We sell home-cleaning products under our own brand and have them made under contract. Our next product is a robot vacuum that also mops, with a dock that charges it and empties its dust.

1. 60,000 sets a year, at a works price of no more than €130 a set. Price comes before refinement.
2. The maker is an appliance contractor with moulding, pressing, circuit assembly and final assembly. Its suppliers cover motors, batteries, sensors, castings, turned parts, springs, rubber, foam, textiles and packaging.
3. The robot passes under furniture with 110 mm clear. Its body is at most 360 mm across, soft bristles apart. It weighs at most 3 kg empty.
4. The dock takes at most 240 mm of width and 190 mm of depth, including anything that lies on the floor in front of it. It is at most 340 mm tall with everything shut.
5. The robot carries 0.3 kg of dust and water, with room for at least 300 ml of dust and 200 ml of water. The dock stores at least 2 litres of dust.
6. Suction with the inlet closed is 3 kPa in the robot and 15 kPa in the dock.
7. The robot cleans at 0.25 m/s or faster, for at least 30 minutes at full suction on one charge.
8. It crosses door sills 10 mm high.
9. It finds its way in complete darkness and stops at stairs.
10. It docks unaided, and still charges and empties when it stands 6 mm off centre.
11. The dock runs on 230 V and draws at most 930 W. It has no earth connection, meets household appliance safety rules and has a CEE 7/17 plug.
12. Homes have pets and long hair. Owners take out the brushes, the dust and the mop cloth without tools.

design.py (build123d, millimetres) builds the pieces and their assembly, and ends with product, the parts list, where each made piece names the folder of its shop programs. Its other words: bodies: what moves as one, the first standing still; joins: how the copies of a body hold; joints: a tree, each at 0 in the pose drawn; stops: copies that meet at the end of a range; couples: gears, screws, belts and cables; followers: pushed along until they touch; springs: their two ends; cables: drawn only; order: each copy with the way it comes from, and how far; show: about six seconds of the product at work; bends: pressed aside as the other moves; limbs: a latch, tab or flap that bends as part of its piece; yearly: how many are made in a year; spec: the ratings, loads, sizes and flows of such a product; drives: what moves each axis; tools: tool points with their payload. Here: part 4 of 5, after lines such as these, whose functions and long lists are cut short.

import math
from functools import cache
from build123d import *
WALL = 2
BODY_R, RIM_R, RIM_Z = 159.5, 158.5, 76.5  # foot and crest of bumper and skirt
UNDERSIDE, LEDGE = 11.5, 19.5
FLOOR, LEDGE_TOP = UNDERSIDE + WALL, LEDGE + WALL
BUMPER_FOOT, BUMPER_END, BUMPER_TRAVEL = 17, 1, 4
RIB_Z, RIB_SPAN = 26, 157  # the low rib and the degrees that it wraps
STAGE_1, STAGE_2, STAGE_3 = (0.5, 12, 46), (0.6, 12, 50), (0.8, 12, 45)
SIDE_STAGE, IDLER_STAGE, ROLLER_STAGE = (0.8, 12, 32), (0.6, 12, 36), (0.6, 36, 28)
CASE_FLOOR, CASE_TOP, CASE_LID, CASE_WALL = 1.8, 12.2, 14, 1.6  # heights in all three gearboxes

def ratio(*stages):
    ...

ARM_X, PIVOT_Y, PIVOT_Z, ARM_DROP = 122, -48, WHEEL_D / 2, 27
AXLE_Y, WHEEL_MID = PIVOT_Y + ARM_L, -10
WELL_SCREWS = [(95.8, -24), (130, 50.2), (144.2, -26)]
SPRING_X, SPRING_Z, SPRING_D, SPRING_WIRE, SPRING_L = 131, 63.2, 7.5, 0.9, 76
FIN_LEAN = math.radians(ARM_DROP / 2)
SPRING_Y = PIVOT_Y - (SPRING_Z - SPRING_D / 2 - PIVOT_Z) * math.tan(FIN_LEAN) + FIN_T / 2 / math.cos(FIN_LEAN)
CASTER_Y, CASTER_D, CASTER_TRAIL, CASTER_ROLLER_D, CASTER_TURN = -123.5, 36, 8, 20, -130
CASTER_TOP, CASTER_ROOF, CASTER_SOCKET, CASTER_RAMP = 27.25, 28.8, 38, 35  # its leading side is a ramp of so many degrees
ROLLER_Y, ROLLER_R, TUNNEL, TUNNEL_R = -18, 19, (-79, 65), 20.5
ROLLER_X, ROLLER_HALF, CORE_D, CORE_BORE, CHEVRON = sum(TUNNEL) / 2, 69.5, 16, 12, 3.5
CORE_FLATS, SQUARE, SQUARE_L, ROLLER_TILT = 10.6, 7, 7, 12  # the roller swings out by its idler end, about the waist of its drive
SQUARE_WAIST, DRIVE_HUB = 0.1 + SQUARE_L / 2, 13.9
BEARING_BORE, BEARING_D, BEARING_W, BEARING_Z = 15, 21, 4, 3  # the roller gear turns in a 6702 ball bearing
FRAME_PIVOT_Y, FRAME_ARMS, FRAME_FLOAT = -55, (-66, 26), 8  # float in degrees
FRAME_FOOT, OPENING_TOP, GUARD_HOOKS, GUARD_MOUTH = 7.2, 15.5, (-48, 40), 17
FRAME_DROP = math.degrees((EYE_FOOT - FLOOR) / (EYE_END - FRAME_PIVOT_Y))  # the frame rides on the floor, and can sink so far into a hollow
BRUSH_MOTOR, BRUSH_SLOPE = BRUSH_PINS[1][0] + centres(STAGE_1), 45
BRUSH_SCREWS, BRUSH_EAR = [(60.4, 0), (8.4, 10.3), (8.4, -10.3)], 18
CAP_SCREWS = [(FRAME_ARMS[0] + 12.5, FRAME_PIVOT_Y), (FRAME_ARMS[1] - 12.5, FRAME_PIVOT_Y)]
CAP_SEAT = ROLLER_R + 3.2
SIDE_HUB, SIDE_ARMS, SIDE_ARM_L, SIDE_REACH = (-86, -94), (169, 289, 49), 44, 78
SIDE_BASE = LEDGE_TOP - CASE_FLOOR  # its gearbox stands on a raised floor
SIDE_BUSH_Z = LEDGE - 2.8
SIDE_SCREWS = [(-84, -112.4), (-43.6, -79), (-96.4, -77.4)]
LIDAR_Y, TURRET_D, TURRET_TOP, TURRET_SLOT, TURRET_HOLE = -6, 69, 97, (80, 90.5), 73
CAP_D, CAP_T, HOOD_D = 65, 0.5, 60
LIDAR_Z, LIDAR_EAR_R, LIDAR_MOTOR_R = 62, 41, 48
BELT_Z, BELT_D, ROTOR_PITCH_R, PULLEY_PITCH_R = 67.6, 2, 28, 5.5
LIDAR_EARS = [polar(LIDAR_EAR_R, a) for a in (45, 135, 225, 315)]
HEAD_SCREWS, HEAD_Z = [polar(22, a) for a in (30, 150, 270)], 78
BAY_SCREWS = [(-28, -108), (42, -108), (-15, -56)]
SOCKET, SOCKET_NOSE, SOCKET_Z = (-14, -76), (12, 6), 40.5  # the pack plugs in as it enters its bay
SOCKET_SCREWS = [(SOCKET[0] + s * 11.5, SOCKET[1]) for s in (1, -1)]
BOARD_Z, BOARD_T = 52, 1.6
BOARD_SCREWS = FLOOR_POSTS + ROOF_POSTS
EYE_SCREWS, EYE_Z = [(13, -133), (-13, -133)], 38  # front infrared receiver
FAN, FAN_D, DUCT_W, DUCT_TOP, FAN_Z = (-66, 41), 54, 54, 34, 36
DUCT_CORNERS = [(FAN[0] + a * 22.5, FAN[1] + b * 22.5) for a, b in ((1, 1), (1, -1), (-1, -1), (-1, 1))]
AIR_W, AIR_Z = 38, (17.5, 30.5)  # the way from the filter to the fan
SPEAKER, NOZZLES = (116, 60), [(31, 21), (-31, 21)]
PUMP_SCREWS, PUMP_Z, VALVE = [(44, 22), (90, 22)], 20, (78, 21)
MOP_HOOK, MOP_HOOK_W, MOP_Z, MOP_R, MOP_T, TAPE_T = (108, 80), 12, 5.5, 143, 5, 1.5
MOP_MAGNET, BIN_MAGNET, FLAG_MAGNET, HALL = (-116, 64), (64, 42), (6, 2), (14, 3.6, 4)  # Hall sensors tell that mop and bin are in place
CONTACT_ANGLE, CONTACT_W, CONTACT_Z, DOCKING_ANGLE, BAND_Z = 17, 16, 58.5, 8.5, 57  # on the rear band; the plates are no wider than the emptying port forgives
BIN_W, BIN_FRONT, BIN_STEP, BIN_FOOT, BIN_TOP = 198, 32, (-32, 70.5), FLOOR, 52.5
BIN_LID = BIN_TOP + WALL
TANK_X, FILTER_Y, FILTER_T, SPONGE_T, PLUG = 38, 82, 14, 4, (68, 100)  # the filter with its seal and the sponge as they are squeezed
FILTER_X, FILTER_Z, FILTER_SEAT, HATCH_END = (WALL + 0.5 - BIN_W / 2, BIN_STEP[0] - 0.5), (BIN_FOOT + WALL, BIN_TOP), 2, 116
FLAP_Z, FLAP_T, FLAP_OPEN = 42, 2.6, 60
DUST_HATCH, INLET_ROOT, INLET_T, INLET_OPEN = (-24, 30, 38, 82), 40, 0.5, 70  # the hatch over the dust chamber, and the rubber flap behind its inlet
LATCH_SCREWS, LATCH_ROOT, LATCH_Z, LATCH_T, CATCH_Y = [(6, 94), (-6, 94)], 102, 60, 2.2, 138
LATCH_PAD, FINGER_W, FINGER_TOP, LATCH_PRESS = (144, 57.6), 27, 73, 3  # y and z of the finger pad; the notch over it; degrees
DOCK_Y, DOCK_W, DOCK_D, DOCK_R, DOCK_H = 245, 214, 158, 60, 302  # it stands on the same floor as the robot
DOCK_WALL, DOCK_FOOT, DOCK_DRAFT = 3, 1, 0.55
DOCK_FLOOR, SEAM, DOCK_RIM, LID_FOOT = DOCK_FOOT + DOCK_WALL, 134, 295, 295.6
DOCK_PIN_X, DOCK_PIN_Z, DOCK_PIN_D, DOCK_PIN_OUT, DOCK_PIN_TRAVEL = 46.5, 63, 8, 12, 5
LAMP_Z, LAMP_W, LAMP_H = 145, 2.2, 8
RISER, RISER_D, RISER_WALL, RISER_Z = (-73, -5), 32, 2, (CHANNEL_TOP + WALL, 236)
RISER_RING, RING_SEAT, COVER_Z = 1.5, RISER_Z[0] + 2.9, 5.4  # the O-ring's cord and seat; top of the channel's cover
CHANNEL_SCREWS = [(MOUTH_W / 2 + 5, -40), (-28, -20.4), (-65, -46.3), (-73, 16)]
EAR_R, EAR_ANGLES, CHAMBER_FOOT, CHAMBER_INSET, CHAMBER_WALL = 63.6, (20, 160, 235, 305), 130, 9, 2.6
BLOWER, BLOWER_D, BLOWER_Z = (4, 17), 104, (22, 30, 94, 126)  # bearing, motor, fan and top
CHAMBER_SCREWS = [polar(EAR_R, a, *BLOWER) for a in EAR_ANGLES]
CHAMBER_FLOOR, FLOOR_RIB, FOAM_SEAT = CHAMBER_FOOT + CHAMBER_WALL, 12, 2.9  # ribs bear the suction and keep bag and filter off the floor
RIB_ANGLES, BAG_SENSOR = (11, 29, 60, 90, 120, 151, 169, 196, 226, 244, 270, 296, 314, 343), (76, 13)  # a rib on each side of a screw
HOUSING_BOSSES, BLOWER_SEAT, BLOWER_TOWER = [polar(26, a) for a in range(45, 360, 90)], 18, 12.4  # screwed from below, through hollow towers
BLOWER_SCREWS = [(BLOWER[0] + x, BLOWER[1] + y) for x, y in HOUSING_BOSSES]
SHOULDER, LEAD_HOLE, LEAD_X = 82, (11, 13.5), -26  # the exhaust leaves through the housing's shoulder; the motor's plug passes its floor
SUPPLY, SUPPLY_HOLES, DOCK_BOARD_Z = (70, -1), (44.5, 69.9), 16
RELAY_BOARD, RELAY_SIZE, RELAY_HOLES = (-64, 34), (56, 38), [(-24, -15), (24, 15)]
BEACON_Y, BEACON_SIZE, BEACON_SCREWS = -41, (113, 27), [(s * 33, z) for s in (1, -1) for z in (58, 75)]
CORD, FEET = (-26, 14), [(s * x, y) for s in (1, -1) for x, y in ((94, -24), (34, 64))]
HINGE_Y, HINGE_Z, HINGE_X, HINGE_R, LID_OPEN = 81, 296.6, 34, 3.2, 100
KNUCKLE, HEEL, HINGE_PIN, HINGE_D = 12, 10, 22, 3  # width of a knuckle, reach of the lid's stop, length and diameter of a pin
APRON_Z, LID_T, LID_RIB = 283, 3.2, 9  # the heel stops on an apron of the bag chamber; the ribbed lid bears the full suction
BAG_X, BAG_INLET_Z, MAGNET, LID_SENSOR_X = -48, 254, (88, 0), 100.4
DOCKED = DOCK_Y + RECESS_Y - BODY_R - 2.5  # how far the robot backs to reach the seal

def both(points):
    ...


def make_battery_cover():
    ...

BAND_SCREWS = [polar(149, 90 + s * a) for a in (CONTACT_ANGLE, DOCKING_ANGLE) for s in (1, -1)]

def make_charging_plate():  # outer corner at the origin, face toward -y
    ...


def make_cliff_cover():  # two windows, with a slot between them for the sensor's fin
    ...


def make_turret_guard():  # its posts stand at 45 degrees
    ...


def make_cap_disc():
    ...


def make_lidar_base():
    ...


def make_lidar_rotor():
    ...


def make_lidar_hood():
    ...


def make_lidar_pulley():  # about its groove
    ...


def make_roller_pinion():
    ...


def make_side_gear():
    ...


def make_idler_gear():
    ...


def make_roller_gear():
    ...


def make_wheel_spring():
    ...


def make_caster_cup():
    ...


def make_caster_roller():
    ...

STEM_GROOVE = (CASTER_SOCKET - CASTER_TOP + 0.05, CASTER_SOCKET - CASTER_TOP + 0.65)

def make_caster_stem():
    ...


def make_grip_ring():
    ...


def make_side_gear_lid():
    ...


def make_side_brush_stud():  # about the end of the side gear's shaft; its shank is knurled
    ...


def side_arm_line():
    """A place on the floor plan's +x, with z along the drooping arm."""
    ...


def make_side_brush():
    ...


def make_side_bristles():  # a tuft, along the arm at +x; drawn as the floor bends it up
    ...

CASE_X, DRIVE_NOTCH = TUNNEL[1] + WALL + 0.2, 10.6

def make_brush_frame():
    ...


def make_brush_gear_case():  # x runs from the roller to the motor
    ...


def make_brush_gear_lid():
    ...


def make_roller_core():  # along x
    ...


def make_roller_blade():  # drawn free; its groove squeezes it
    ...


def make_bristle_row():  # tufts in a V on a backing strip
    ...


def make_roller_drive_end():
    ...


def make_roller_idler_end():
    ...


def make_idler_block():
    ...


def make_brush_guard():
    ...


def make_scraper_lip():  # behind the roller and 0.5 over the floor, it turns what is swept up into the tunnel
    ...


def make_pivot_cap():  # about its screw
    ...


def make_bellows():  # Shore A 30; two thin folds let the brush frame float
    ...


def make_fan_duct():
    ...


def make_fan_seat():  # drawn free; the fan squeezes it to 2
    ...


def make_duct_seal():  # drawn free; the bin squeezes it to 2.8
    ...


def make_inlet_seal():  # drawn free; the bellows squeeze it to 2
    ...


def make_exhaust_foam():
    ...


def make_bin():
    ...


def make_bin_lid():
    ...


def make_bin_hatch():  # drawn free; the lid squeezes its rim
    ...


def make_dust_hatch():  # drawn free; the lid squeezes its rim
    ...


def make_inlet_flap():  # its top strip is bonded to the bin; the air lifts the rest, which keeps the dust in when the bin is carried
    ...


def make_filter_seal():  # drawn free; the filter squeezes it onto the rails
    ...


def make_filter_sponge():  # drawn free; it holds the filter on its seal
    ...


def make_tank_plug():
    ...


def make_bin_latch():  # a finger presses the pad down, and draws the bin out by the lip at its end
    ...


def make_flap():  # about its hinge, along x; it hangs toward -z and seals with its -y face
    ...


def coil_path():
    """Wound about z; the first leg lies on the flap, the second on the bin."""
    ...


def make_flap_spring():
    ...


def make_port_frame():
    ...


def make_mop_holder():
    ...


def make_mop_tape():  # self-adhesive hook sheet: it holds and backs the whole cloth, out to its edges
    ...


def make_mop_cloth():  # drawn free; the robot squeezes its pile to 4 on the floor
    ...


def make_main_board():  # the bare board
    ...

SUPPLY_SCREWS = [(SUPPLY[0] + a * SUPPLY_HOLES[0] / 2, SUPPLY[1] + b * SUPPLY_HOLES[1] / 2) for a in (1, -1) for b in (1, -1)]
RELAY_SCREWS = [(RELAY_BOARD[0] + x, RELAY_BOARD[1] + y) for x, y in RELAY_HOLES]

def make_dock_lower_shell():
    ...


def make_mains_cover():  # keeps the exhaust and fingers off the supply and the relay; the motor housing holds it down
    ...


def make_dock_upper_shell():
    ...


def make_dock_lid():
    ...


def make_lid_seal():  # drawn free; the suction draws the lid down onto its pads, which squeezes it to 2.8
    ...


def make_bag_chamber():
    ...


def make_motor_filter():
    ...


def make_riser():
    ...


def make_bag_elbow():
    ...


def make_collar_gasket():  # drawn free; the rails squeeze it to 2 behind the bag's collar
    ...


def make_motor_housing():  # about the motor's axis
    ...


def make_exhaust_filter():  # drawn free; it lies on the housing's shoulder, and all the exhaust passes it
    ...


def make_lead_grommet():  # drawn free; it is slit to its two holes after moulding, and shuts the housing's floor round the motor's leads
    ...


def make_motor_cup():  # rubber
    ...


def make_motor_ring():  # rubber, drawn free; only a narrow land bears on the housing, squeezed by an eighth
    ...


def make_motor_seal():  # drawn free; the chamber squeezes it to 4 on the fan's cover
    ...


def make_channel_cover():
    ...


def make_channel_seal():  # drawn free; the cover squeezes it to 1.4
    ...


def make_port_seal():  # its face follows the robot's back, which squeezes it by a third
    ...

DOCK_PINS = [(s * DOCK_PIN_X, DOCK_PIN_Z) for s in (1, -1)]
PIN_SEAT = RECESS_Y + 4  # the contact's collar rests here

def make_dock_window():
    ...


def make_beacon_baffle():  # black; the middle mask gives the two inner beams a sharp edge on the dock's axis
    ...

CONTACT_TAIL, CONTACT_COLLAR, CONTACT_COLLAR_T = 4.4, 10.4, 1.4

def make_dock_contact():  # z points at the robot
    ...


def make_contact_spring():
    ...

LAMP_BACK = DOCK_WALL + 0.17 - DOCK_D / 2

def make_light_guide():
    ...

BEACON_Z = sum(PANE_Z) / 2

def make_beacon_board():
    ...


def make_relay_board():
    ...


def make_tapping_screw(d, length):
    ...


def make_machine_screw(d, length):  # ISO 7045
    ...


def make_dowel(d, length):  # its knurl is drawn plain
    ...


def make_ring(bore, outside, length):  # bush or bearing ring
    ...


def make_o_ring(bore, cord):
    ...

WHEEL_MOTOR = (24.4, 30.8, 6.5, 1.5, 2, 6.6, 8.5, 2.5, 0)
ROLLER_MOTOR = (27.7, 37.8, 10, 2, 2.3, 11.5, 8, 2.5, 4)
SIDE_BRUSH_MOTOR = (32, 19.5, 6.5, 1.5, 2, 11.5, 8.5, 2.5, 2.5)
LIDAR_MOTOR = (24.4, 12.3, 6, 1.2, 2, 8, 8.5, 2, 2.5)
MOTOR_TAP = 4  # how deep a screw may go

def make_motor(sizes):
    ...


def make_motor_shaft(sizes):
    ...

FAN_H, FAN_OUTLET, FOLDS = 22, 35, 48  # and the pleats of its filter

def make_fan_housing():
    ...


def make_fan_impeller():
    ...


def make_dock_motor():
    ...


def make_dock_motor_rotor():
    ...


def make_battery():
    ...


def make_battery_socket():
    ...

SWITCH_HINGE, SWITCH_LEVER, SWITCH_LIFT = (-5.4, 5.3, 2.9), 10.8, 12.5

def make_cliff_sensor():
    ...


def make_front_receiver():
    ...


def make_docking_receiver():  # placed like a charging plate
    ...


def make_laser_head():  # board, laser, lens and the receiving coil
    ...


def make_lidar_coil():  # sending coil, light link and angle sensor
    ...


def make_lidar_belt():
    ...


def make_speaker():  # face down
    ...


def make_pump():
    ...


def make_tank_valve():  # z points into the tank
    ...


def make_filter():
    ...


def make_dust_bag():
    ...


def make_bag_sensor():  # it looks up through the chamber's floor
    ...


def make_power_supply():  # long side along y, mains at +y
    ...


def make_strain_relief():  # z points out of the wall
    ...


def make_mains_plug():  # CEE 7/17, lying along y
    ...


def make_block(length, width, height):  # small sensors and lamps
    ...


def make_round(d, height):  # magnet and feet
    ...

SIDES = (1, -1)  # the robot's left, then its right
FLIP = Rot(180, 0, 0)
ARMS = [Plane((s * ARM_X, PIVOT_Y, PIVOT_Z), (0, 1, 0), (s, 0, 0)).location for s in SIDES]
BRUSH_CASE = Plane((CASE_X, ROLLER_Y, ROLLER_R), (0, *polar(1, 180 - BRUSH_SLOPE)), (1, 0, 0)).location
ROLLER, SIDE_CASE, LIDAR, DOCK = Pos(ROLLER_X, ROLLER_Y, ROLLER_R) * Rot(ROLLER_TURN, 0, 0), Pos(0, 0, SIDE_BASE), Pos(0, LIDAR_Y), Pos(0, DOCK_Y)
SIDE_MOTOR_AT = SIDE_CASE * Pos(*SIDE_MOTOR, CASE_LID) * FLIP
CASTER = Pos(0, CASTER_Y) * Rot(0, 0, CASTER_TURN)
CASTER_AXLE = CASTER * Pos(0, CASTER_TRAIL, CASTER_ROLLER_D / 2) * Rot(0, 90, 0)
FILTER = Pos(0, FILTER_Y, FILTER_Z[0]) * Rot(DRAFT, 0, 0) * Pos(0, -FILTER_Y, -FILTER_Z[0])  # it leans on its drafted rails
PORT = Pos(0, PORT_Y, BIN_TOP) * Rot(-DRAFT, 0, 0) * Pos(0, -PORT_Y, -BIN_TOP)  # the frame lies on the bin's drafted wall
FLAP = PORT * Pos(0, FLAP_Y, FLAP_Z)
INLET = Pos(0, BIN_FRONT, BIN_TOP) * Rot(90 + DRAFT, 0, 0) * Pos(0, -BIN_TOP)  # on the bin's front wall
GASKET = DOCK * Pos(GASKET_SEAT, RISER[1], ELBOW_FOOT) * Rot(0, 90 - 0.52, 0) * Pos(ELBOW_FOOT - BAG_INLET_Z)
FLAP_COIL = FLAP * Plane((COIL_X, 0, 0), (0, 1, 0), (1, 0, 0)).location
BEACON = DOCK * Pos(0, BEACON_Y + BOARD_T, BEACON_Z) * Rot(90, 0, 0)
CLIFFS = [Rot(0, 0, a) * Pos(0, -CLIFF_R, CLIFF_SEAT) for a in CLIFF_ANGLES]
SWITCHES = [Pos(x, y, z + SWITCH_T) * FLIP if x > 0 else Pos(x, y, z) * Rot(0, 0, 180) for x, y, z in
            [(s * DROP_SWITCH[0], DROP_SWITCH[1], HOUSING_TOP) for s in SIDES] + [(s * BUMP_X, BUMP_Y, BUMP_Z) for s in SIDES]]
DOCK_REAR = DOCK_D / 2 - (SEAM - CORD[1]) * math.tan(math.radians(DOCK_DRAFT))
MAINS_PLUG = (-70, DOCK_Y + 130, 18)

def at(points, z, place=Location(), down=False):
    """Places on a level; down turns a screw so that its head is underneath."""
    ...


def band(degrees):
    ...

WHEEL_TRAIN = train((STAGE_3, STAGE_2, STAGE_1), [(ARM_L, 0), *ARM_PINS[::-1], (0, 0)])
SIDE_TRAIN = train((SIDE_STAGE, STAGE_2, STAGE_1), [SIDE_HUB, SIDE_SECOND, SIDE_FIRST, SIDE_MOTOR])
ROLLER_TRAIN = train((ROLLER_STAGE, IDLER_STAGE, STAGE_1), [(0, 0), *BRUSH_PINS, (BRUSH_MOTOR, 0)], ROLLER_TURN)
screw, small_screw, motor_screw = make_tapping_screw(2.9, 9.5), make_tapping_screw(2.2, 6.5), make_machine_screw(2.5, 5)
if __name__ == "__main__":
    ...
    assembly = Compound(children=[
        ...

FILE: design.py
        *[p * screw for p in at(both(WELL_SCREWS), PIVOT_Z + WALL)],  # Housing screw
        *[Pos(s * SPRING_X, SPRING_Y, SPRING_Z) * Rot(-90, 0, 0) * make_wheel_spring() for s in SIDES],  # Wheel spring
        CASTER * make_caster_cup(),  # Caster cup-1
        CASTER_AXLE * make_caster_roller(),  # Caster roller-1
        CASTER_AXLE * Pos(0, 0, -12) * make_dowel(3, 24),  # Caster axle-1
        Pos(0, CASTER_Y, CASTER_TOP) * make_caster_stem(),  # Caster stem-1
        Pos(0, CASTER_Y, CASTER_TOP + sum(STEM_GROOVE) / 2) * make_grip_ring(),  # Caster ring-1
        SIDE_CASE * SIDE_TRAIN[0] * make_side_gear(),  # Side gear-1
        Pos(*SIDE_HUB, SIDE_BUSH_Z) * make_ring(8, 11, 5),  # Side bush-1
        SIDE_CASE * make_side_gear_lid(),  # Side gear lid-1
        SIDE_MOTOR_AT * make_motor(SIDE_BRUSH_MOTOR),  # Side brush motor-1
        SIDE_MOTOR_AT * make_motor_shaft(SIDE_BRUSH_MOTOR),  # Side brush motor rotor-1
        *[p * small_screw for p in at(SIDE_SCREWS, CASE_LID, SIDE_CASE)],  # Side lid screw
        Pos(*SIDE_HUB) * make_side_brush(),  # Side brush-1
        *[Pos(*SIDE_HUB) * Rot(0, 0, a) * make_side_bristles() for a in SIDE_ARMS],  # Side bristles
        Pos(*SIDE_HUB, SIDE_BASE - 8.2) * make_side_brush_stud(),  # Side brush stud-1
        Location() * make_brush_frame(),  # Brush frame-1
        Location() * make_brush_guard(),  # Brush guard-1
        Pos(0, ROLLER_Y + GUARD_MOUTH, FRAME_FOOT - WALL) * make_scraper_lip(),  # Scraper lip-1
        Location() * make_bellows(),  # Bellows-1
        BRUSH_CASE * make_brush_gear_case(),  # Brush gear case-1
        BRUSH_CASE * make_brush_gear_lid(),  # Brush gear lid-1
        *[p * small_screw for p in at(BRUSH_SCREWS, CASE_LID, BRUSH_CASE) + at([(BRUSH_EAR, BRUSH_EAR), (BRUSH_EAR, -BRUSH_EAR)], CASE_FLOOR, BRUSH_CASE)],  # Brush case screw
        BRUSH_CASE * Pos(BRUSH_MOTOR) * Rot(0, 0, 90) * make_motor(ROLLER_MOTOR),  # Roller motor-1
        BRUSH_CASE * Pos(BRUSH_MOTOR) * make_motor_shaft(ROLLER_MOTOR),  # Roller motor rotor-1
        BRUSH_CASE * ROLLER_TRAIN[3] * make_roller_pinion(),  # Roller pinion-1
        BRUSH_CASE * ROLLER_TRAIN[1] * make_idler_gear(),  # Idler gear-1
        BRUSH_CASE * ROLLER_TRAIN[0] * make_roller_gear(),  # Roller gear-1
        BRUSH_CASE * Pos(0, 0, BEARING_Z) * make_ring(BEARING_BORE, 16.9, BEARING_W),  # Brush bearing inner ring-1
        BRUSH_CASE * Pos(0, 0, BEARING_Z) * make_ring(17, BEARING_D, BEARING_W),  # Brush bearing outer ring-1
        ROLLER * make_roller_core(),  # Roller core-1
        *[ROLLER * Rot(a, 0, 0) * make_roller_blade() for a in (0, 180)],  # Roller blade
        *[ROLLER * Rot(a, 0, 0) * make_bristle_row() for a in (0, 180)],  # Bristle row
        BRUSH_CASE * ROLLER_TRAIN[0] * Pos(0, 0, ROLLER_X + ROLLER_HALF - CASE_X) * make_roller_drive_end(),  # Roller drive end-1
        BRUSH_CASE * ROLLER_TRAIN[0] * Pos(0, 0, ROLLER_X - ROLLER_HALF - CASE_X) * FLIP * make_roller_idler_end(),  # Roller idler end-1
        ROLLER * Pos(1.8 - ROLLER_HALF) * Rot(0, -90, 0) * make_dowel(3, 12),  # Roller stub-1
        Pos(ROLLER_X - ROLLER_HALF - 4.6, ROLLER_Y, ROLLER_R) * Rot(0, -90, 0) * make_idler_block(),  # Idler block-1
        ROLLER * Pos(-4.6 - ROLLER_HALF) * Rot(0, -90, 0) * make_ring(3, 6, 4),  # Idler bush-1
        *[Pos(*p, CAP_SEAT) * Rot(0, 0, a) * make_pivot_cap() for p, a in zip(CAP_SCREWS, (0, 180))],  # Pivot cap
        *[p * screw for p in at(CAP_SCREWS, CAP_SEAT + WALL)],  # Cap screw
        LIDAR * Rot(0, 0, 45) * make_turret_guard(),  # Turret guard-1
        LIDAR * Pos(0, 0, TURRET_TOP - CAP_T) * make_cap_disc(),  # Cap disc-1
        LIDAR * make_lidar_base(),  # Lidar base-1
        LIDAR * make_lidar_rotor(),  # Lidar rotor-1
        LIDAR * make_lidar_hood(),  # Lidar hood-1
        LIDAR * make_laser_head(),  # Laser head-1
        LIDAR * make_lidar_coil(),  # Lidar coil-1
        LIDAR * Pos(0, 0, LIDAR_Z + 3) * make_ring(25, 28.8, 7),  # Lidar bearing inner ring-1
        LIDAR * Pos(0, 0, LIDAR_Z + 3) * make_ring(28.9, 37, 7),  # Lidar bearing outer ring-1
        LIDAR * Pos(0, -LIDAR_MOTOR_R, LIDAR_Z) * make_motor(LIDAR_MOTOR),  # Lidar motor-1
        LIDAR * Pos(0, -LIDAR_MOTOR_R, LIDAR_Z) * make_motor_shaft(LIDAR_MOTOR),  # Lidar motor rotor-1
        LIDAR * Pos(0, -LIDAR_MOTOR_R, BELT_Z) * make_lidar_pulley(),  # Lidar pulley-1
        LIDAR * Pos(0, 0, BELT_Z) * make_lidar_belt(),  # Lidar belt-1
        *[p * make_machine_screw(2, 4) for p in at(both([(8.5, -LIDAR_MOTOR_R)]), LIDAR_Z + WALL, LIDAR)],  # Lidar motor screw
        *[p * small_screw for p in at(HEAD_SCREWS, HEAD_Z + 1.2, LIDAR)],  # Head screw
        *[p * make_tapping_screw(2.2, 9.5) for p in at(LIDAR_EARS, LIDAR_Z, LIDAR, True)],  # Lidar screw
        Location() * make_battery(),  # Battery-1
        Location() * make_battery_socket(),  # Battery socket-1
        *[p * small_screw for p in at(SOCKET_SCREWS, SOCKET_Z + WALL)],  # Socket screw
        Location() * make_battery_cover(),  # Battery cover-1
        *[p * screw for p in at(BAY_SCREWS, UNDERSIDE, down=True)],  # Cover screw
        Pos(0, 0, BOARD_Z) * make_main_board(),  # Main board-1
        *[p * screw for p in at(BOARD_SCREWS, BOARD_Z + BOARD_T)],  # Board screw
        *[p * make_cliff_cover() for p in CLIFFS],  # Cliff cover
        *[p * make_cliff_sensor() for p in CLIFFS],  # Cliff sensor
        Location() * make_front_receiver(),  # Front receiver-1
        *[p * small_screw for p in at(EYE_SCREWS, EYE_Z + WALL)],  # Receiver screw
        *[p * make_charging_plate() for p in band(CONTACT_ANGLE)],  # Charging plate
        *[p * make_docking_receiver() for p in band(DOCKING_ANGLE)],  # Docking receiver
        *[p * small_screw for p in at(BAND_SCREWS[:2], CONTACT_Z, down=True) + at(BAND_SCREWS[2:], CONTACT_Z - 0.7, down=True)],  # Band screw
        Pos(*SPEAKER, FLOOR) * make_speaker(),  # Speaker-1
        Location() * make_fan_duct(),  # Fan duct-1
        Pos(*FAN, DUCT_TOP) * make_fan_seat(),  # Fan seat-1
        Pos(FAN[0], FAN[1] + DUCT_W / 2 - 0.1, sum(AIR_Z) / 2) * Rot(-90, 0, 0) * make_duct_seal(),  # Duct seal-1
        Pos(*FAN, FAN_Z) * make_fan_housing(),  # Fan-1
        Pos(*FAN, FAN_Z) * make_fan_impeller(),  # Fan impeller-1
        Pos(FAN[0] - FAN_OUTLET, FAN[1] + 18, FAN_Z + FAN_H / 2) * Rot(0, -90, 0) * make_exhaust_foam(),  # Exhaust foam-1
        *[p * small_screw for p in at(DUCT_CORNERS[:3], FAN_Z + WALL)],  # Fan screw
        Location() * make_pump(),  # Pump-1
        *[p * small_screw for p in at(PUMP_SCREWS, PUMP_Z + WALL)],  # Pump screw
        Location() * make_bin(),  # Bin-1
        INLET * make_inlet_seal(),  # Inlet seal-1
        INLET * Pos(0, 0, -WALL - INLET_T) * make_inlet_flap(),  # Inlet flap-1
        Location() * make_bin_lid(),  # Bin lid-1
        Location() * make_bin_hatch(),  # Bin hatch-1
        Location() * make_dust_hatch(),  # Dust hatch-1
        Pos(*BIN_MAGNET, BIN_LID) * make_round(*FLAG_MAGNET),  # Bin magnet-1
        Pos(*BIN_MAGNET, BAND_Z + 1) * make_block(*HALL),  # Bin sensor-1
        Location() * make_bin_latch(),  # Bin latch-1
        *[p * small_screw for p in at(LATCH_SCREWS, BIN_LID + WALL)],  # Latch screw
        FILTER * make_filter(),  # Filter-1
        FILTER * Pos(0, FILTER_Y + FILTER_SEAT) * Rot(90, 0, 0) * make_filter_seal(),  # Filter seal-1
        FILTER * Pos(0, FILTER_Y + FILTER_T) * Rot(90, 0, 0) * Pos(0, 0, -SPONGE_T - 1) * make_filter_sponge(),  # Filter sponge-1
        Pos(*PLUG, BIN_LID) * make_tank_plug(),  # Tank plug-1
        Pos(VALVE[0], BIN_FRONT + 0.3, VALVE[1]) * Rot(-90, 0, 0) * make_tank_valve(),  # Tank valve-1
        PORT * make_port_frame(),  # Port frame-1
        FLAP * make_flap(),  # Flap-1
        FLAP_COIL * make_flap_spring(),  # Flap spring-1
        Location() * make_mop_holder(),  # Mop holder-1
        Pos(*MOP_MAGNET, MOP_Z + WALL) * make_round(*FLAG_MAGNET),  # Mop magnet-1
        Pos(*MOP_MAGNET, FLOOR) * make_block(*HALL),  # Mop sensor-1
        Pos(0, 0, MOP_Z - TAPE_T) * make_mop_tape(),  # Mop tape-1
        Location() * make_mop_cloth(),  # Mop cloth-1
        DOCK * make_dock_lower_shell(),  # Dock lower shell-1
        DOCK * make_dock_upper_shell(),  # Dock upper shell-1
        DOCK * make_dock_lid(),  # Dock lid-1
        DOCK * Pos(0, 0, DOCK_H - LID_T - 4) * make_lid_seal(),  # Lid seal-1
        DOCK * Pos(*MAGNET, DOCK_H - LID_T - 3) * make_round(10, 3),  # Lid magnet-1
        DOCK * Pos(LID_SENSOR_X, 0, DOCK_RIM - WALL - DOCK_WALL - HALL[2]) * Rot(0, 0, 90) * make_block(*HALL),  # Lid sensor-1
        *[DOCK * Pos(s * (HINGE_X + KNUCKLE), HINGE_Y, HINGE_Z) * Rot(0, -90 * s, 0) * make_dowel(HINGE_D, HINGE_PIN) for s in SIDES],  # Hinge pin
        DOCK * make_bag_chamber(),  # Bag chamber-1
        *[p * screw for p in at(CHAMBER_SCREWS, CHAMBER_FLOOR, DOCK)],  # Chamber screw
        DOCK * Pos(*BLOWER, CHAMBER_FLOOR + FOAM_SEAT) * make_motor_filter(),  # Motor filter-1
        DOCK * Pos(*BAG_SENSOR, CHAMBER_FOOT) * make_bag_sensor(),  # Bag sensor-1
        DOCK * make_dust_bag(),  # Dust bag-1
        DOCK * make_bag_elbow(),  # Bag elbow-1
        GASKET * make_collar_gasket(),  # Collar gasket-1
        DOCK * Pos(*RISER, RISER_Z[0]) * make_riser(),  # Riser-1
        DOCK * Pos(*RISER, RING_SEAT + RISER_RING / 2) * make_o_ring(RISER_D, RISER_RING),  # Riser ring-1
        DOCK * make_channel_cover(),  # Channel cover-1
        DOCK * Pos(0, 0, COVER_Z) * make_channel_seal(),  # Channel seal-1
        *[p * small_screw for p in at(CHANNEL_SCREWS, COVER_Z - WALL, DOCK, True)],  # Channel screw
        DOCK * make_port_seal(),  # Port seal-1
        DOCK * Pos(*BLOWER) * make_motor_housing(),  # Motor housing-1
        *[p * screw for p in at(BLOWER_SCREWS, BLOWER_SEAT - 2.5, DOCK, True)],  # Motor housing screw
        DOCK * make_mains_cover(),  # Mains cover-1
        DOCK * Pos(*BLOWER) * make_lead_grommet(),  # Lead grommet-1
        DOCK * Pos(*BLOWER, SHOULDER + WALL) * make_exhaust_filter(),  # Exhaust filter-1
        DOCK * Pos(*BLOWER, BLOWER_Z[3]) * make_motor_seal(),  # Motor seal-1
        DOCK * Pos(*BLOWER) * make_motor_cup(),  # Motor cup-1
        DOCK * Pos(*BLOWER) * make_motor_ring(),  # Motor ring-1
        DOCK * Pos(*BLOWER) * make_dock_motor(),  # Dock motor-1
        DOCK * Pos(*BLOWER) * make_dock_motor_rotor(),  # Dock motor rotor-1
        DOCK * make_dock_window(),  # Dock window-1
        DOCK * make_beacon_baffle(),  # Beacon baffle-1
        *[DOCK * Pos(x, PIN_SEAT, z) * Rot(90, 0, 0) * make_dock_contact() for x, z in DOCK_PINS],  # Dock contact
        *[DOCK * Pos(x, BEACON_Y, z) * Rot(90, 0, 0) * make_contact_spring() for x, z in DOCK_PINS],  # Contact spring
        BEACON * make_beacon_board(),  # Beacon board-1
        *[p * small_screw for p in at([(x, z - BEACON_Z) for x, z in BEACON_SCREWS], 0, BEACON, True)],  # Beacon screw
        DOCK * make_light_guide(),  # Light guide-1
        DOCK * Pos(0, LAMP_BACK + 1.6, LAMP_Z) * Rot(-90, 0, 0) * make_block(6, 10, 2.5),  # Indicator lamp-1
        DOCK * Pos(*SUPPLY, DOCK_BOARD_Z) * make_power_supply(),  # Power supply-1
        DOCK * Pos(*RELAY_BOARD, DOCK_BOARD_Z) * make_relay_board(),  # Relay board-1
        *[p * screw for p in at(SUPPLY_SCREWS + RELAY_SCREWS, DOCK_BOARD_Z + BOARD_T, DOCK)],  # Supply screw
        DOCK * Pos(CORD[0], DOCK_REAR, CORD[1]) * Rot(-90 - DOCK_DRAFT, 0, 0) * make_strain_relief(),  # Strain relief-1
        Pos(*MAINS_PLUG) * make_mains_plug(),  # Mains plug-1
        *[p * make_round(12, DOCK_FOOT) for p in at(FEET, 0, DOCK)],  # Dock foot
    ])


# ---------------------------------------------------------------- product
WHITE, GREY, DARK, BLACK, IVORY = "#f3f4f5 plastic", "#9c9ea0 plastic", "#3c3e42 plastic", "#101012 plastic", "#ece8da plastic"

MADE = [
    ("ABS", WHITE, ["Chassis", "Upper shell", "Top panel", "Bumper", "Bumper strip", "Battery cover", "Brush guard", "Mop holder"]),
    ("ABS", DARK, ["Left arm case", "Right arm case", "Left wheel housing", "Right wheel housing", "Brush frame", "Brush gear lid", "Lidar base", "Lidar rotor", "Fan duct", "Roller core"]),
    ("ABS", GREY, ["Wheel", "Bin lid", "Port frame", "Flap"]),
    ("ABS V0", WHITE, ["Dock lower shell", "Dock upper shell", "Dock lid", "Channel cover"]),
    ("ABS", BLACK, ["Beacon baffle"]),
    ("ABS", "clear", ["Bin"]),  # a transparent grade, which welds to its lid and frame
    ("ABS V0", GREY, ["Bag chamber", "Bag elbow", "Motor housing", "Mains cover"]),
    ("PC", BLACK, ["Front window", "Lidar hood", "Dock window"]),  # black, but clear to infrared
    ("PC", "clear", ["Cliff cover"]),
    ("PC", GREY, ["Light guide"]),
    ("PC", WHITE, ["Turret guard"]),
    ("acetal (POM)", WHITE, ["Caster cup"]),
    ("acetal (POM)", IVORY, ["Motor pinion", "Roller pinion", "Second gear", "Idler gear", "Lidar pulley", "Idler block", "Pivot cap", "Bin latch", "Roller drive end", "Roller idler end"]),
    ("acetal (POM)", DARK, ["Arm lid", "Side gear lid", "Brush gear case"]),  # shafts turn in these
    ("PA6", IVORY, ["First gear", "Wheel gear", "Side gear", "Roller gear"]),
    ("PA6", GREY, ["Caster roller"]),
    ("TPE", GREY, ["Side brush"]),  # 70 Shore A
    ("TPE", DARK, ["Tyre", "Roller blade", "Scraper lip"]),
    ("silicone", GREY, ["Key pad", "Tank plug", "Bin hatch", "Dust hatch", "Bellows"]),
    ("rubber EPDM", "black rubber", ["Motor cup", "Motor ring", "Lead grommet", "Inlet flap"]),
    ("foam", DARK, ["Fan seat", "Duct seal", "Inlet seal", "Filter seal", "Exhaust foam", "Filter sponge", "Lid seal", "Port seal", "Channel seal", "Motor filter", "Motor seal", "Exhaust filter", "Collar gasket"]),
    ("fabric", GREY, ["Mop tape"]),
    ("felt", "#b9c4cc felt", ["Mop cloth"]),
    ("aluminium 5052-H32", "aluminium", ["Cap disc"]),
    ("brass C260", "nickel", ["Charging plate", "Dock contact"]),
    ("stainless steel 304", "stainless steel", ["Caster stem", "Wheel spring", "Side brush stud"]),
    ("spring steel", "nickel", ["Contact spring"]),  # it carries the charging current
    ("stainless spring steel 301", "stainless steel", ["Bumper spring", "Flap spring"]),
    ("PVC", GREY, ["Riser"]),
    ("FR4", "green", ["Main board", "Beacon board", "Relay board"]),
]
PIECES = {name: {"folder": name.lower().replace(" ", "_"), "material": material, "finish": finish} for material, finish, names in MADE for name in names}
for name in ("Bumper spring", "Flap spring"):
    PIECES[name]["flexible"] = True


def buy(names, what, **more):
    PIECES.update({name: {"bought": what, **more} for name in names.split(", ")})


def buy_motor(name, what, sizes, grams):
    screw, thread = sizes[6:8]
    taps = [{"male": False, "d": thread, "pitch": 0.45 if thread > 2 else 0.4, "from": [x, 0, 0], "to": [x, 0, -MOTOR_TAP]} for x in (screw, -screw)]
    buy(name, what + ", knurled shaft", material="steel", finish="zinc steel", grams=grams, threads=taps)
    buy(name + " rotor", PIECES[name]["bought"], material="steel", finish="steel")


buy("Shell screw, Housing screw, Wheel screw, Cap screw, Cover screw, Board screw, Chamber screw, Motor housing screw, Supply screw", "TAPPING 2.9x9.5")
buy("Strip screw, Spring screw, Arm screw, Side lid screw, Brush case screw, Head screw, Receiver screw, Band screw, Fan screw, Pump screw, Socket screw, Latch screw, Channel screw, Beacon screw", "TAPPING 2.2x6.5")
buy("Lidar screw", "TAPPING 2.2x9.5")
buy("Switch screw", "TAPPING 1.8x10")
buy("Motor screw", "ISO7045 M2.5x5")  # both kinds of motor screw have a locking patch
buy("Lidar motor screw", "ISO7045 M2x4")
buy("Gear pin", "hardened steel pin 2 x 14, knurled at one end", material="steel", finish="steel", grams=0.35)
buy("Caster axle", "stainless pin 3 x 24, knurled at one end", material="stainless steel", finish="steel", grams=1.3)
buy("Roller stub", "hardened steel pin 3 x 12, knurled at one end", material="steel", finish="steel", grams=0.65)
buy("Hinge pin", "steel pin 3 x 22, knurled at one end", material="steel", finish="steel", grams=1.2)
buy("Axle bush", "sintered bronze bush 8x12x8", material="bronze", finish="bronze", grams=3.4)
buy("Side bush", "sintered bronze bush 8x11x5", material="bronze", finish="bronze", grams=1.5)
buy("Idler bush", "sintered bronze bush 3x6x4", material="bronze", finish="bronze", grams=0.6)
buy("Brush bearing inner ring, Brush bearing outer ring", "sealed ball bearing 6702 C3, 15 x 21 x 4", material="steel", finish="steel", grams=1.7)
buy("Lidar bearing inner ring, Lidar bearing outer ring", "ball bearing 6805, 25 x 37 x 7", material="steel", finish="steel", grams=11)
buy("Lid magnet", "MAGNET 10x3")
buy("Bin magnet, Mop magnet", "MAGNET 6x2")
buy("Riser ring", "ORING 32x1.5")
buy("Caster ring", "split grip ring for a 4 mm caster stem, spring wire 0.45", material="stainless steel", finish="steel", grams=0.015, flexible=True)
buy_motor("Wheel motor", "brushed DC motor 370, 12 V, 6 W, 5100 rpm under load, with Hall encoder", WHEEL_MOTOR, 54)
buy_motor("Roller motor", "brushed DC motor 385, 12 V, 14 W, 9500 rpm under load", ROLLER_MOTOR, 75)
buy_motor("Side brush motor", "flat brushed DC motor 500, 12 V, 2 W, 6800 rpm", SIDE_BRUSH_MOTOR, 45)
buy_motor("Lidar motor", "flat brushed DC motor 300, 5 V, 0.4 W, 1700 rpm under load", LIDAR_MOTOR, 22)
buy("Fan", "brushless fan motor with impeller, volute and driver, 14.4 V 30 W, 26000 rpm, speed input and tacho", material="PA6-GF30", finish=BLACK, grams=88)  # 65 m/s at the tips: 3000 Pa
buy("Fan impeller", PIECES["Fan"]["bought"], material="PA6-GF30", finish=BLACK, grams=24)
buy("Dock motor", "through-flow vacuum motor 230 V 900 W, class II, with thermal cut-out, on 300 mm leads", material="steel", finish="zinc steel", grams=780)
buy("Dock motor rotor", PIECES["Dock motor"]["bought"], material="steel", finish="aluminium", grams=110)
buy("Switch", "lever microswitch 12.8 x 6.5 x 5.8, 30 V 0.1 A, on leads", material="plastic", finish=BLACK, grams=0.6)
buy("Switch lever", PIECES["Switch"]["bought"], material="stainless steel", finish="steel", grams=0.1)
buy("Battery", "lithium-ion pack 4 x 18650, 14.4 V 2600 mAh, with protection, thermistor and blade plug", material="cell", finish="#2d62b8 plastic", grams=195)
buy("Battery socket", "battery blade contact, 3 poles, 10 A, on leads", material="plastic", finish=BLACK, grams=2.5)
buy("Laser head", "triangulating laser range module, class 1, 5 V 1.2 W, fed by coil", material="FR4", finish=BLACK, grams=18)
buy("Lidar coil", "wireless power and light link with angle sensor, 5 V 2 W", material="FR4", finish="copper", grams=7)
buy("Lidar belt", "round belt 2 x 200", material="silicone", finish="#e0a030 plastic", grams=0.8)
buy("Cliff sensor", "infrared reflex sensor 3.3 V, with a light barrier between lamp and receiver", material="plastic", finish=BLACK, grams=1.2)
buy("Front receiver", "infrared obstacle sensor and receiver 3.3 V", material="plastic", finish=BLACK, grams=4)
buy("Docking receiver", "infrared receiver 38 kHz 3.3 V", material="plastic", finish=BLACK, grams=0.8)
buy("Wall sensor", "infrared distance sensor 3.3 V", material="plastic", finish=BLACK, grams=2.5)
buy("Lid sensor", "Hall sensor 5 V, potted, on a three-core lead", material="plastic", finish=BLACK, grams=1)
buy("Bin sensor, Mop sensor", "Hall sensor 3.3 V, potted, on a three-core lead", material="plastic", finish=BLACK, grams=1)
buy("Bag sensor", "infrared reflex sensor 5 V, potted, on a three-core lead", material="plastic", finish=BLACK, grams=1.5)
buy("Indicator lamp", "LED lamp 3 V 20 mA on leads", material="plastic", finish=WHITE, grams=0.4)
buy("Speaker", "speaker 20 x 4, 8 ohm 1 W", material="steel", finish=BLACK, grams=2.4)
buy("Pump", "micro diaphragm water pump 5 V 0.6 W", material="plastic", finish=DARK, grams=16)
buy("Tank valve", "self-closing slit valve, 8 mm hole", material="silicone", finish=GREY, grams=0.3)
buy("Filter", "pleated filter cartridge E11, 64 x 37 x 12", material="paper", finish=WHITE, grams=11)
buy("Dust bag", "fleece dust bag 2.5 l with collar", material="fabric", finish=WHITE, grams=28)
buy("Side bristles", "nylon bristle tuft, 38 long", material="PA6", finish="#808284 plastic", grams=0.3, flexible=True)
buy("Bristle row", "tufted nylon strip brush, 135 long", material="PA6", finish=DARK, grams=3, flexible=True)
buy("Power supply", "open-frame power supply 3 x 2 inch, class II, 230 V to 24 V 1.25 A", material="FR4", finish="green", grams=68)
buy("Strain relief", "snap-in strain relief for a 6 mm cord and a 3 mm wall", material="PA6", finish=WHITE, grams=1)
buy("Mains plug", "mains cord H05VV-F 2 x 0.75 with plug CEE 7/17, 250 V 16 A", material="PVC", finish=WHITE, grams=110)
buy("Dock foot", "self-adhesive rubber foot 12 x 1", material="rubber", finish="black rubber", grams=0.15)


def some(name, first=1, last=None):
    return [f"{name}-{k}" for k in range(first, (last or first) + 1)]


def one(names, k=1):
    return [f"{name}-{k}" for name in names.split(", ")]


def point(place, *p):
    return [round(v, 3) for v in (place * Pos(*p)).position]


def way(place, *d):
    return [round(a - b, 4) for a, b in zip((place * Pos(*d)).position, place.position)]


X, Y, Z, NX, NY, NZ = [1, 0, 0], [0, 1, 0], [0, 0, 1], [-1, 0, 0], [0, -1, 0], [0, 0, -1]
BODIES = {"dock": one("Dock lower shell"),
          "chassis": one("Chassis, Upper shell, Top panel, Key pad, Bumper spring, Spring screw, Left wheel housing, Right wheel housing, Side gear lid, Side bush, Side brush motor, Turret guard, Cap disc, Lidar base, Lidar coil, "
                         "Lidar bearing inner ring, Lidar motor, Lidar belt, Battery, Battery socket, Battery cover, Main board, Front receiver, Speaker, Fan duct, Fan seat, Duct seal, Fan, Exhaust foam, Pump, Mop holder, Mop magnet, Mop tape, Mop cloth, Mop sensor, Bin sensor, Bellows")
          + [c for name, count in (("Shell screw", 6), ("Switch", 4), ("Switch screw", 4), ("Socket screw", 2), ("Housing screw", 6), ("Wheel spring", 2), ("Side lid screw", 3), ("Pivot cap", 2), ("Cap screw", 2), ("Lidar motor screw", 2), ("Lidar screw", 4),
                                   ("Cover screw", 3), ("Board screw", len(BOARD_SCREWS)), ("Cliff cover", 4), ("Cliff sensor", 4), ("Receiver screw", 2), ("Charging plate", 2), ("Docking receiver", 2), ("Band screw", 4),
                                   ("Fan screw", 3), ("Pump screw", 2)) for c in some(name, 1, count)] + some("Motor screw", 5, 6) + some("Gear pin", 5, 6)}
JOINTS = [{"name": "travel", "type": "turn-slide", "on": "dock", "moves": "chassis", "at": [0, AXLE_Y, 0], "axis": NY, "about": Z, "range": {"slide": [-DOCKED, 400], "turn": [-180, 180]}, "loose": True}]
COUPLES, STOPS, FOLLOWERS, SPRINGS, DRIVES = [], [], [], [], []


def joint(name, kind, on, copies, place, axis, **more):
    BODIES[name] = copies
    JOINTS.append({"name": name, "type": kind, "on": on, "moves": name, "at": place, "axis": axis, **more})


def gear_train(names, on, copies, case, places, stages):
    """Hinges and meshes from the output back to the motor; the first copy of each body carries its teeth."""
    for name, body, place in zip(names, copies, places):
        joint(name, "hinge", on, body, point(case * place, 0, 0, 0), way(case, 0, 0, 1))
    for k, stage in enumerate(stages):
        COUPLES.append({"follows": names[k + 1], "drive": names[k], "ratio": -ratio(stage), "between": [copies[k + 1][0], copies[k][0]]})


def drive(name, motor, rated, peak, rpm, k=1, rotor=" rotor"):
    DRIVES.append({"joint": name, "by": [f"{motor}-{k}", f"{motor}{rotor}-{k}"], "rated": rated, "peak": peak, "speed": 6 * rpm, "brake": False})


def stop(name, value, a, b):
    STOPS.append({"joint": name, "at": value, "between": [a, b]})


for k, (side, s, arm) in enumerate(zip(("left", "right"), SIDES, ARMS), 1):
    case, housing = f"{side.title()} arm case-1", f"{side.title()} wheel housing-1"
    joint(f"{side} arm", "hinge", "chassis", [case, *one("Arm lid, Wheel motor, Axle bush", k), *some("Arm screw", 3 * k - 2, 3 * k), *some("Motor screw", 2 * k - 1, 2 * k), *some("Gear pin", 2 * k - 1, 2 * k)],
          point(arm, 0, 0, 0), NX, range=[0, ARM_DROP], lifted=True)  # on the floor, the robot's weight holds it at 0 against its spring
    gear_train([f"{side} {part}" for part in ("wheel", "second gear", "first gear", "motor")], f"{side} arm",
               [one("Wheel gear, Wheel, Tyre, Wheel screw", k), one("Second gear", k), one("First gear", k), one("Motor pinion, Wheel motor rotor", k)], arm, WHEEL_TRAIN, (STAGE_3, STAGE_2, STAGE_1))
    drive(f"{side} wheel", "Wheel motor", 0.15, 0.5, 85, k)
    stop(f"{side} arm", 0, case, housing)
    stop(f"{side} arm", ARM_DROP, case, housing)
    SPRINGS.append({"copy": f"Wheel spring-{k}", "from": [f"{side} arm", [s * SPRING_X, SPRING_Y, SPRING_Z]], "to": ["chassis", [s * SPRING_X, SPRING_Y + SPRING_L, SPRING_Z]]})
    x, z = DOCK_PINS[k - 1]
    joint(f"{side} contact", "slide", "dock", some("Dock contact", k), point(DOCK, x, PIN_SEAT, z), Y, range=[0, DOCK_PIN_TRAVEL])
    stop(f"{side} contact", 0, f"Dock contact-{k}", "Dock window-1")
    stop(f"{side} contact", DOCK_PIN_TRAVEL, f"Dock contact-{k}", "Beacon board-1")
    SPRINGS.append({"copy": f"Contact spring-{k}", "from": ["dock", point(DOCK, x, BEACON_Y, z)], "to": [f"{side} contact", point(DOCK, x, PIN_SEAT + CONTACT_COLLAR_T, z)]})
    FOLLOWERS.append({"joint": f"{side} contact", "between": one("Dock contact", k) + one("Charging plate", 3 - k), "toward": -1})

joint("bumper", "slide", "chassis", one("Bumper, Bumper strip, Front window, Wall sensor") + some("Strip screw", 1, 6), [0, -BODY_R, RIB_Z], Y, range=[0, BUMPER_TRAVEL])
stop("bumper", 0, "Bumper-1", "Chassis-1")
stop("bumper", BUMPER_TRAVEL, "Bumper-1", "Chassis-1")
for k, (name, place, presser) in enumerate(zip(("left drop switch", "right drop switch", "left bumper switch", "right bumper switch"), SWITCHES, ("Left arm case-1", "Right arm case-1", "Bumper-1", "Bumper-1")), 1):
    joint(name, "hinge", "chassis", some("Switch lever", k), point(place, *SWITCH_HINGE), way(place, 0, 0, -1), range=[0, 10.5])
    FOLLOWERS.append({"joint": name, "between": [f"Switch lever-{k}", presser], "toward": -1})

joint("caster swivel", "hinge", "chassis", one("Caster cup, Caster axle, Caster stem, Caster ring"), [0, CASTER_Y, CASTER_ROOF], Z)
joint("caster roller", "hinge", "caster swivel", one("Caster roller"), point(CASTER_AXLE, 0, 0, 0), way(CASTER_AXLE, 0, 0, 1))
gear_train(["side brush", "side second gear", "side first gear", "side motor"], "chassis",
           [one("Side gear, Side brush, Side brush stud") + some("Side bristles", 1, 3), some("Second gear", 3), some("First gear", 3), some("Motor pinion", 3) + one("Side brush motor rotor")],
           SIDE_CASE, SIDE_TRAIN, (SIDE_STAGE, STAGE_2, STAGE_1))
drive("side brush", "Side brush motor", 0.04, 0.2, 160)
joint("brush frame", "hinge", "chassis", one("Brush frame, Brush guard, Scraper lip, Brush gear case, Brush bearing outer ring, Brush gear lid, Roller motor, Idler block, Idler bush") + some("Brush case screw", 1, 5) + some("Motor screw", 7, 8) + some("Gear pin", 7, 8),
      [0, FRAME_PIVOT_Y, ROLLER_R], X, range=[-FRAME_DROP, FRAME_FLOAT], lifted=True, holds_by="load")  # at 0 its weight rests on the floor, by the guard's runners and the brush
stop("brush frame", -FRAME_DROP, "Brush frame-1", "Chassis-1")
stop("brush frame", FRAME_FLOAT, "Brush frame-1", "Upper shell-1")
gear_train(["roller", "roller idler", "roller first gear", "roller motor"], "brush frame",
           [one("Roller gear, Brush bearing inner ring, Roller core, Roller drive end, Roller idler end, Roller stub") + some("Roller blade", 1, 2) + some("Bristle row", 1, 2), one("Idler gear"), some("First gear", 4), one("Roller pinion, Roller motor rotor")],
           BRUSH_CASE, ROLLER_TRAIN, (ROLLER_STAGE, IDLER_STAGE, STAGE_1))
drive("roller", "Roller motor", 0.06, 0.2, 1060)
joint("lidar", "hinge", "chassis", one("Lidar rotor, Lidar hood, Laser head, Lidar bearing outer ring") + some("Head screw", 1, 3), [0, LIDAR_Y, BELT_Z], Z)
joint("lidar motor", "hinge", "chassis", one("Lidar pulley, Lidar motor rotor"), [0, LIDAR_Y - LIDAR_MOTOR_R, BELT_Z], Z)
COUPLES.append({"follows": "lidar motor", "drive": "lidar", "between": one("Lidar pulley, Lidar rotor"), "belt": "Lidar belt-1"})
drive("lidar", "Lidar motor", 0.004, 0.01, 330)
joint("fan", "hinge", "chassis", one("Fan impeller"), [*FAN, FAN_Z], Z)
drive("fan", "Fan", 0.009, 0.015, 26000, rotor=" impeller")
joint("dock fan", "hinge", "dock", one("Dock motor rotor"), point(DOCK, *BLOWER, BLOWER_Z[2]), Z)
drive("dock fan", "Dock motor", 0.17, 0.4, 30000)
joint("bin", "slide", "chassis", one("Bin, Bin lid, Bin hatch, Dust hatch, Bin latch, Bin magnet, Inlet seal, Inlet flap, Filter, Filter seal, Filter sponge, Tank plug, Tank valve, Port frame, Flap spring") + some("Latch screw", 1, 2), [0, BIN_FRONT, BIN_FOOT], Y,
      range=[0, 130], comes_out=True, after={"travel.slide": 200, "latch": LATCH_PRESS})
joint("flap", "hinge", "bin", one("Flap"), point(FLAP, 0, 0, 0), X, range=[0, FLAP_OPEN], holds_by="load")
SPRINGS.append({"copy": "Flap spring-1", "from": ["bin", point(FLAP_COIL, *coil_path() @ 1)], "to": ["flap", point(FLAP_COIL, *coil_path() @ 0)]})
stop("flap", 0, "Flap-1", "Bin-1")
stop("flap", FLAP_OPEN, "Flap-1", "Port frame-1")
joint("dock lid", "hinge", "dock", one("Dock lid, Lid seal, Lid magnet"), point(DOCK, 0, HINGE_Y, HINGE_Z), NX, range=[0, LID_OPEN], holds_by="hand")
stop("dock lid", 0, "Dock lid-1", "Dock upper shell-1")
stop("dock lid", LID_OPEN, "Dock lid-1", "Bag chamber-1")

JOINS = [[*one(pair), how] for how, pairs in {
    "glue": ["Top panel, Upper shell", "Front window, Bumper", "Wall sensor, Bumper", "Cap disc, Turret guard", "Lidar coil, Lidar base", "Lidar bearing inner ring, Lidar base", "Lidar bearing outer ring, Lidar rotor",
             "Lidar hood, Lidar rotor", "Speaker, Chassis", "Duct seal, Fan duct", "Fan seat, Fan duct", "Exhaust foam, Fan", "Inlet seal, Bin", "Filter seal, Filter", "Filter sponge, Filter", "Scraper lip, Brush guard", "Mop tape, Mop holder",
             "Lid seal, Dock lid", "Lid magnet, Dock lid", "Lid sensor, Dock upper shell", "Dock window, Dock lower shell", "Light guide, Dock upper shell", "Indicator lamp, Light guide", "Port seal, Dock lower shell",
             "Inlet flap, Bin", "Bin magnet, Bin lid", "Bin sensor, Upper shell", "Mop magnet, Mop holder", "Mop sensor, Chassis", "Bag sensor, Bag chamber", "Collar gasket, Bag elbow", "Motor seal, Dock motor",
             "Channel seal, Channel cover", "Riser, Bag chamber", "Bag elbow, Riser"],  # foams, panel and cap have adhesive tape; the riser lifts out with the chamber
    "weld": ["Bin lid, Bin", "Port frame, Bin", "Fan duct, Chassis"],  # by ultrasound
    "press": ["Caster axle, Caster cup", "Caster stem, Caster cup", "Roller pinion, Roller motor rotor", "Lidar pulley, Lidar motor rotor", "Roller stub, Roller idler end", "Side brush stud, Side gear",  # on knurls
              "Roller drive end, Roller core", "Roller idler end, Roller core", "Idler bush, Idler block", "Side bush, Chassis",  # the roller's ends are keyed by flats, and the frame shuts them in
              "Brush bearing outer ring, Brush gear case", "Roller gear, Brush bearing inner ring",  # the gear lid shuts them in
              "Tank plug, Bin lid", "Bin hatch, Bin lid", "Dust hatch, Bin lid", "Tank valve, Bin", "Motor filter, Bag chamber", "Exhaust filter, Motor housing", "Lead grommet, Motor housing"],  # soft, and squeezed
    "snap": ["Brush guard, Brush frame", "Mop holder, Chassis", "Strain relief, Dock lower shell", "Side brush, Side brush stud"],  # guard, holder and side brush pull off by hand
    "sew": ["Mop cloth, Mop tape"],  # its looped back clings to the hook tape and peels off for washing
    "rests": ["Dust bag, Bag elbow"]}.items() for pair in pairs]  # its collar drops into the elbow's rails
JOINS += [[a, b, "press"] for a, b in zip(some("Gear pin", 1, 8), [c for c in one("Left arm case, Right arm case, Chassis, Brush gear case") for _ in range(2)])]
JOINS += [[a, b, "press"] for a, b in zip(some("Motor pinion", 1, 3), some("Wheel motor rotor", 1, 2) + one("Side brush motor rotor"))]
JOINS += [[a, b, "press"] for a, b in zip(some("Axle bush", 1, 2), one("Left arm case, Right arm case"))]  # every bush is also shut in by the hub that turns before it
JOINS += [[*one("Tyre, Wheel", k), "overmould"] for k in (1, 2)]  # tyres and the side brush's hub are moulded in place; the order puts them on
JOINS += [[c, "Chassis-1", "glue"] for c in some("Cliff cover", 1, 4)] + [[*one("Cliff sensor, Cliff cover", k), "glue"] for k in range(1, 5)]
JOINS += [["Side brush-1", c, "overmould"] for c in some("Side bristles", 1, 3)] + [[c, "Roller core-1", "press"] for c in some("Roller blade", 1, 2)] + [[c, "Roller core-1", "glue"] for c in some("Bristle row", 1, 2)]
JOINS += [[c, "Bag chamber-1", "press"] for c in some("Hinge pin", 1, 2)] + [[c, "Dock lower shell-1", "glue"] for c in some("Dock foot", 1, 4)]


def put(copies, side=Z, travel=90, **more):
    """One step; copies is a list, or names of first copies."""
    return {"put": one(copies) if isinstance(copies, str) else copies, **({} if "path" in more else {"from": side, "travel": travel}), **more}


def each(names, side=Z, travel=90, k=1):
    return [put([copy], side, travel) for copy in one(names, k)]


def group(name, first, *steps, side=Z, travel=90, **more):
    return [{"group": name, "steps": [{"put": one(first) if isinstance(first, str) else first}, *steps]}, put(["@" + name], side, travel, **more)]


def arm_steps(k, side, out, inward):
    return group(f"{side} arm", f"{side.title()} arm case", put(some("Axle bush", k), inward), put(some("Gear pin", 2 * k - 1, 2 * k), out),
                 put(one("Wheel motor, Wheel motor rotor", k), inward), put(some("Motor screw", 2 * k - 1, 2 * k), out), *each("Motor pinion, First gear, Wheel gear, Second gear, Arm lid", out, k=k),
                 put(some("Arm screw", 3 * k - 2, 3 * k), out), *group(f"{side} wheel", some("Wheel", k), put(some("Tyre", k), inward), side=inward), put(some("Wheel screw", k), inward))


DOCK_STEPS = [
    {"put": one("Dock lower shell")}, put(some("Dock foot", 1, 4), NZ), *group("channel cover", "Channel cover", put("Channel seal"), side=NZ), put(some("Channel screw", 1, 4), NZ), put("Port seal", NY, 40),
    put("Power supply, Relay board", Z, 130), put(some("Supply screw", 1, 6), Z, 130), put("Strain relief", Y), put("Mains plug", Y),
    put("Mains cover", Z, 130),  # the motor's leads are led through it and plugged in first
    *group("beacon", "Dock window", put("Beacon baffle", Y), put(some("Dock contact", 1, 2), Y), put(some("Contact spring", 1, 2), Y), put("Beacon board", Y), put(some("Beacon screw", 1, 4), Y), side=NY, travel=60),
    *group("blower", "Motor housing", put("Motor cup, Exhaust filter", Z, 130), put("Dock motor, Dock motor rotor", Z, 130), put("Lead grommet", NZ), put("Motor ring"), put("Motor seal"), travel=130),
    put(some("Motor housing screw", 1, 4), NZ), put("Riser ring", Z, 100), put("Riser", Z, 100),
    *group("dock top", "Dock upper shell", *each("Light guide, Indicator lamp", Y, 20), put("Lid sensor", NZ, 170), travel=110),
    *group("chamber", "Bag chamber", put("Bag sensor", NZ), travel=185), put(some("Chamber screw", 1, 4), Z, 175), put("Motor filter", Z, 175),
    *group("elbow", "Bag elbow", put("Collar gasket", X), travel=175), put("Dust bag", Z, 175),
    *group("dock lid", "Dock lid", put("Lid magnet, Lid seal", NZ)), put(some("Hinge pin", 1), X, 30), put(some("Hinge pin", 2), NX, 30)]
ROBOT_STEPS = [
    put("Fan duct"), put(some("Cliff cover", 1, 4)), put(some("Cliff sensor", 1, 4)), put("Bumper spring"), put("Spring screw"), put("Speaker, Front receiver, Pump, Mop sensor"), put(some("Receiver screw", 1, 2) + some("Pump screw", 1, 2)),
    *group("caster", "Caster cup", put("Caster roller", NZ), put("Caster axle", way(CASTER_AXLE, 0, 0, 1)), put("Caster stem"), put("Caster ring"), side=NZ),
    put(some("Gear pin", 5, 6)), put("Side bush"), put(some("First gear", 3)), *group("side gear", "Side gear", put("Side brush stud", NZ)), put(some("Second gear", 3)),
    *group("side motor", "Side gear lid", put("Side brush motor, Side brush motor rotor"), put(some("Motor screw", 5, 6), NZ), put(some("Motor pinion", 3), NZ)), put(some("Side lid screw", 1, 3)),
    *arm_steps(1, "left", X, NX), *arm_steps(2, "right", NX, X), put("Left wheel housing, Right wheel housing", path=[[0, -12 * math.tan(FIN_LEAN), 12], [0, 0, 50]]), put(some("Housing screw", 1, 6)), put(some("Wheel spring", 1, 2)),
    put(one("Switch, Switch lever", 1)), put(one("Switch, Switch lever", 2)), put(some("Switch screw", 1, 2)),
    *group("brush unit", "Brush frame",
           *group("brush gears", "Brush gear case", put(some("Gear pin", 7, 8), X), *group("roller gear", "Roller gear", put("Brush bearing inner ring, Brush bearing outer ring", NX), side=X),  # a sleeve presses the outer ring home
                  put("Roller motor, Roller motor rotor", NX), put(some("Motor screw", 7, 8), X), put("Roller pinion", X), put(some("First gear", 4), X),
                  *each("Idler gear, Brush gear lid", X), put(some("Brush case screw", 1, 3), X), side=X),
           put(some("Brush case screw", 4, 5), X), put("Bellows", Y)),
    put(some("Pivot cap", 1, 2)), put(some("Cap screw", 1, 2)),
    put("Duct seal", Y, 20), put("Fan seat"), *group("fan", "Fan, Fan impeller", put("Exhaust foam", NX)), put(some("Fan screw", 1, 3)),
    put("Battery socket"), put(some("Socket screw", 1, 2)), put("Main board"), put(some("Board screw", 1, len(BOARD_SCREWS))),
    *group("bumper", "Bumper", put("Front window", Y, 20), put("Wall sensor", X, 20)), put("Bumper strip", NZ), put(some("Strip screw", 1, 6), NZ),
    *group("upper shell", "Upper shell", put("Turret guard", NZ),
           *group("lidar", "Lidar base", put("Lidar coil"), put("Lidar motor, Lidar motor rotor", NZ), put(some("Lidar motor screw", 1, 2)), put("Lidar pulley"),
                  put("Lidar bearing inner ring, Lidar bearing outer ring"), *each("Lidar rotor, Laser head"), put(some("Head screw", 1, 3)), put("Lidar hood"),
                  put("Lidar belt", in_place="wound"), side=NZ),  # the endless belt is stretched on
           put(some("Lidar screw", 1, 4), NZ), put(some("Charging plate", 1, 2) + some("Docking receiver", 1, 2), NZ), put(some("Band screw", 1, 4), NZ),
           put(one("Switch, Switch lever", 3), NZ), put(one("Switch, Switch lever", 4), NZ), put(some("Switch screw", 3, 4), NZ), put("Bin sensor", NZ)),  # its three plugs hang out of the wiring hatch, and go in through it
    put(some("Shell screw", 1, 6), NZ), *each("Key pad, Top panel, Cap disc"), *each("Battery, Battery cover", NZ), put(some("Cover screw", 1, 3), NZ),
    *group("roller", "Roller core", *[put(some(row, k), way(ROLLER, *d)) for row, k, d in (("Roller blade", 1, Z), ("Roller blade", 2, NZ), ("Bristle row", 1, Y), ("Bristle row", 2, NY))], put("Roller drive end", X),
           *each("Roller idler end, Roller stub, Idler bush, Idler block", NX),
           turn={"at": point(BRUSH_CASE, 0, 0, SQUARE_WAIST), "axis": NY, "angle": ROLLER_TILT}, path=[way(Rot(0, -ROLLER_TILT, 0), -SQUARE_L - 2.4, 0, 0), [0, 0, -60]]),
    *group("guard", "Brush guard", put("Scraper lip", NZ), side=NZ),
    *group("side brush", "Side brush", *[put(some("Side bristles", k), way(Rot(0, 0, a) * side_arm_line(), 0, 0, 1), 20) for k, a in enumerate(SIDE_ARMS, 1)], side=NZ),
    *group("mop", "Mop holder", put("Mop magnet"), put("Mop tape", NZ), side=NZ), put("Mop cloth", NZ),
    *group("bin", "Bin", put("Tank valve", NY), put("Inlet flap", path=[[0, 3, 0], [0, 0, 60]]), *group("flap", "Port frame", *group("sprung flap", "Flap", put("Flap spring", NX), side=NY), side=Y), put("Bin lid"), put("Inlet seal", NY),
           *group("filter", "Filter", put("Filter seal", NY), put("Filter sponge", Y)), *each("Bin hatch, Dust hatch, Tank plug, Bin magnet, Bin latch"), put(some("Latch screw", 1, 2)), path=[[0, 135, 0]])]


def cable(d, colour, *points, body="chassis", ends=None):
    """A lead through points; ends names the body that its first point is on."""
    if body == "dock":
        points = [(x, y + DOCK_Y, z) for x, y, z in points]
    ways = [[round(v, 3) for v in (Vector(b) - Vector(a)).normalized()] for a, b in zip([points[0], *points], [*points[1:], points[-1]])]
    return {"d": d, "finish": colour + " plastic", "through": [[ends if ends and not k else body, [round(v, 2) for v in p], w] for k, (p, w) in enumerate(zip(points, ways))]}


def pair(d, terminals, *points, colours=("red", "black"), row=X, **words):
    """Two cores from their terminals, side by side through points; row is the way that their socket's pins run."""
    across = [(Vector(b) - Vector(a)).cross(Vector(0, 0, 1)) for a, b in zip([terminals[0], *points], [*points[1:], points[-1]])]
    across = [side.normalized() if side.length > 1 else Vector(*row) for side in across]
    return [cable(d, colour, start, *[tuple(Vector(p) + side * (s * max(0.55 * d, 1))) for p, side in zip(points, across)], **words) for colour, start, s in zip(colours, terminals, SIDES)]


def apart(x, y, z, dx=0, dy=0):
    return [(x + s * dx, y + s * dy, z) for s in SIDES]
